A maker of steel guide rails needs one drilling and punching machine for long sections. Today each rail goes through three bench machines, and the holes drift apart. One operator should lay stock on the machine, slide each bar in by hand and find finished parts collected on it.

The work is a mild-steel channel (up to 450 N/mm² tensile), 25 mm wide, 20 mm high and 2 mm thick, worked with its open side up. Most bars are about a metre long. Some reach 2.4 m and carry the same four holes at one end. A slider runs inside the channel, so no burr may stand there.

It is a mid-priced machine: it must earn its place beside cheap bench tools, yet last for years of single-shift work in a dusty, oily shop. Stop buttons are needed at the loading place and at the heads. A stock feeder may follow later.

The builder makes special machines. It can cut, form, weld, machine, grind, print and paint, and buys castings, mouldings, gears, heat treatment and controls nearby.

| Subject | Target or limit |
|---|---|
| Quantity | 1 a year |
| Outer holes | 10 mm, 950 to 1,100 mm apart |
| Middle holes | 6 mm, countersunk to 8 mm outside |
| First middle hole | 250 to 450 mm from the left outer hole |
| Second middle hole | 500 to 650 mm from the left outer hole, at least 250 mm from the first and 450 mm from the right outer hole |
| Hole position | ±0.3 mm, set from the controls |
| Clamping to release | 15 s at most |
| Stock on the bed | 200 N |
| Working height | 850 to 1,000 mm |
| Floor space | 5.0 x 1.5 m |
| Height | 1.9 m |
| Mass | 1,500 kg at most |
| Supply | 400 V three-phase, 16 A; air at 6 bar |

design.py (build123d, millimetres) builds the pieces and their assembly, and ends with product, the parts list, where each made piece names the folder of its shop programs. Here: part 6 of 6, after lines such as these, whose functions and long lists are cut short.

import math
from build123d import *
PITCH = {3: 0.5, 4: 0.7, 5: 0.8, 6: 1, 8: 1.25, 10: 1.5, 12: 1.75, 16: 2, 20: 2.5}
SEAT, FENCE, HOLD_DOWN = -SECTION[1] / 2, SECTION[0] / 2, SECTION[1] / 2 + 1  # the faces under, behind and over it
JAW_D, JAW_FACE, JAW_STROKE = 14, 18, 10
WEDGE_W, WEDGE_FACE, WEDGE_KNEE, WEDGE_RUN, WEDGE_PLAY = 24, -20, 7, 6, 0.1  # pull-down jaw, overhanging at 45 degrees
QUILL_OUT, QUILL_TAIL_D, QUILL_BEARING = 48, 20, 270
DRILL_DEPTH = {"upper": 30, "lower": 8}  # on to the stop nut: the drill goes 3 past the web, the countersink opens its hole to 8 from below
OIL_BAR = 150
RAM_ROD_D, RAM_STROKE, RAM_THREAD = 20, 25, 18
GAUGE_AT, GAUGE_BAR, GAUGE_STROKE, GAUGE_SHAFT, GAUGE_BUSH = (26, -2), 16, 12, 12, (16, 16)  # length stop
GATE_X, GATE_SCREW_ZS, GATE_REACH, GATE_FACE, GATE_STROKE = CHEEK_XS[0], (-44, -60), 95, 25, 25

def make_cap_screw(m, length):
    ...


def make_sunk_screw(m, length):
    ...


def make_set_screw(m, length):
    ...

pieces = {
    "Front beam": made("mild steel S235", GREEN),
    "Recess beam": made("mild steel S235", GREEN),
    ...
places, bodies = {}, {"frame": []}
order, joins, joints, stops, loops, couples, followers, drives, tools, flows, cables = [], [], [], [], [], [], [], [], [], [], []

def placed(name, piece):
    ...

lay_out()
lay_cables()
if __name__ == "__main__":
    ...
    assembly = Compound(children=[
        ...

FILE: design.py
        *placed("Cap screw M5x16", make_cap_screw(5, 16)),  # Cap screw M5x16
        *placed("Cap screw M5x18", make_cap_screw(5, 18)),  # Cap screw M5x18
        *placed("Cap screw M5x60", make_cap_screw(5, 60)),  # Cap screw M5x60
        *placed("Cap screw M6x12", make_cap_screw(6, 12)),  # Cap screw M6x12
        *placed("Cap screw M6x20", make_cap_screw(6, 20)),  # Cap screw M6x20
        *placed("Cap screw M6x25", make_cap_screw(6, 25)),  # Cap screw M6x25
        *placed("Cap screw M6x30", make_cap_screw(6, 30)),  # Cap screw M6x30
        *placed("Cap screw M6x45", make_cap_screw(6, 45)),  # Cap screw M6x45
        *placed("Cap screw M6x50", make_cap_screw(6, 50)),  # Cap screw M6x50
        *placed("Cap screw M8x12", make_cap_screw(8, 12)),  # Cap screw M8x12
        *placed("Cap screw M8x20", make_cap_screw(8, 20)),  # Cap screw M8x20
        *placed("Cap screw M8x25", make_cap_screw(8, 25)),  # Cap screw M8x25
        *placed("Cap screw M8x35", make_cap_screw(8, 35)),  # Cap screw M8x35
        *placed("Cap screw M8x60", make_cap_screw(8, 60)),  # Cap screw M8x60
        *placed("Cap screw M8x70", make_cap_screw(8, 70)),  # Cap screw M8x70
        *placed("Cap screw M8x80", make_cap_screw(8, 80)),  # Cap screw M8x80
        *placed("Cap screw M10x30", make_cap_screw(10, 30)),  # Cap screw M10x30
        *placed("Cap screw M10x60", make_cap_screw(10, 60)),  # Cap screw M10x60
        *placed("Cap screw M12x100", make_cap_screw(12, 100)),  # Cap screw M12x100
        *placed("Cap screw M12x170", make_cap_screw(12, 170)),  # Cap screw M12x170
        *placed("Set screw M5x5", make_set_screw(5, 5)),  # Set screw M5x5
        *placed("Set screw M5x6", make_set_screw(5, 6)),  # Set screw M5x6
        *placed("Set screw M6x12", make_set_screw(6, 12)),  # Set screw M6x12
        *placed("Sunk screw M8x55", make_sunk_screw(8, 55)),  # Sunk screw M8x55
        *placed("Sunk screw M10x30", make_sunk_screw(10, 30)),  # Sunk screw M10x30
        *placed("Sunk screw M12x90", make_sunk_screw(12, 90)),  # Sunk screw M12x90
    ])

    VICES, PRESS_VICES = ("vice 1", "vice 2", "vice 3"), ("left vice", "right vice")
    SHUT = {**dict.fromkeys(VICES, WEDGE_KNEE + SEAT - WEDGE_FACE - FENCE), **dict.fromkeys(PRESS_VICES, JAW_FACE - FENCE),
            "gate": GATE_FACE - FENCE, "upper steady": JAW_FACE + SEAT, "lower steady": JAW_STROKE}
    UPPER, LOWER = ([f"{side} drill {number}" for number in (1, 2)] for side in ("upper", "lower"))

    def drilling(drills, depth, turns):
        return {**{f"{name} feed": depth for name in drills}, **{f"{name} spindle": 360 * turns for name in drills}}

    product = {
        "name": "Multi-head drilling and punching machine",
        "yearly": 1,  # a special-purpose machine, built to order

        "pieces": {name: piece if "bought" in piece else {"folder": name.lower().replace(" ", "_"), **piece} for name, piece in pieces.items()},
        "bodies": bodies,
        "joins": joins,
        "joints": joints,
        "stops": stops,
        "loops": loops,
        "couples": couples,
        "followers": followers,
        "drives": drives,
        "tools": tools,
        # 400 V, 3 phases and earth, 16 A: mains plug, pale lead, terminal strip, lockable isolator, main breaker, two main contactors in series, five motor starters.
        #   Four drill motors (1.1 A each): a black 8 mm cable each, through chain and column. Pump motor (4.8 A): black 10 mm cable.
        # 48 V, 20 A: drive supply behind the contactors and three 4 A fuses; five stepper drives, each behind a 5 A fuse.
        #   Four screw motors (3 A) and their encoders: brown lead, white plug, grey leads. Gauge motor and encoder: grey lead through the press's chain.
        # 24 V, 10 A: control supply behind the breaker and three 4 A fuses, for the controller, the safety relay, the valves and the sensors. No axis has a brake.
        #   Each 24 V line leaves by a fused terminal: 4 A for the oil valves, 2 A for the others.
        #   Drill switches, mist valve, pressure switch, fibre sensor, probe, steady valves, gap switches: one signal cable a column.
        #   The right press's ram switch, gauge switch and gap switch: a grey lead each through its chain.
        #   Home and limit switches, left ram switch, feeder socket: inputs of the valve island, which has one grey cable and feeds the dump valve.
        #   Oil valves and thermostat: black 7 mm cable.
        #   Station and stop box: a black cable each. Either stop button opens the safety relay, which drops both contactors and dumps the air.
        # Earth: from the terminal strip, a lead each to the gear plate, the cabinet, its cover and the frame; each 400 V motor has an earth core in its cable.
        # Air, 6 bar: coupling plug, air set, valve island; two tubes to each vice and the gate; one supply to each drill's own valve and to each steady's valve. The lower drills get 1.7 bar.
        #   The mist valve is fed from the upper drill of column 2, through the pressure switch; the air nozzle from the exhaust of the upper steady's valve.
        # Oil, 150 bar: tank, pump, hose, manifold, two hoses to each press, return filter, return hose.
        #   The unloading valve shuts only while a ram moves; else the flow returns at 3 bar (35 W). About 200 W in all warm the tank by 17 K.
        "cables": cables,
        "order": order,
        "carries": [{"on": ["Track-1"], "newtons": 200}],
        "spec": {"grams": 1280000, "volts": 400, "watts": 5500, "loads": [{"in": f"Cylinder barrel-{k}", "bar": OIL_BAR} for k in (1, 2)], "flows": flows},
        "show": [
            {"move": {"press": 200, "column 3": 170, "column 2": 150, "column 1": 90, **drilling(UPPER + LOWER, -QUILL_OUT, 0)}, "seconds": 2.5},
            {"move": {**SHUT, "right vice": 0}, "seconds": 0.3},
            {"move": {**drilling(UPPER, DRILL_DEPTH["upper"], 7), "gauge motor": 360 * GAUGE_STROKE / PITCH[10]}, "seconds": 1.6},
            {"move": {**drilling(UPPER, -QUILL_OUT, 10), "press": 180}, "seconds": 0.8},
            {"move": {"right vice": SHUT["right vice"]}, "seconds": 0.2},
            {"move": {**drilling(LOWER, DRILL_DEPTH["lower"], 4), "left ram": RAM_STROKE, "right ram": RAM_STROKE, "pump": 7200}, "seconds": 0.9},
            {"move": {**drilling(LOWER, -QUILL_OUT, 7), "left ram": 0, "right ram": 0, "pump": 13320}, "seconds": 0.8},
            {"move": dict.fromkeys(SHUT, 0), "seconds": 0.3},
        ],
    }
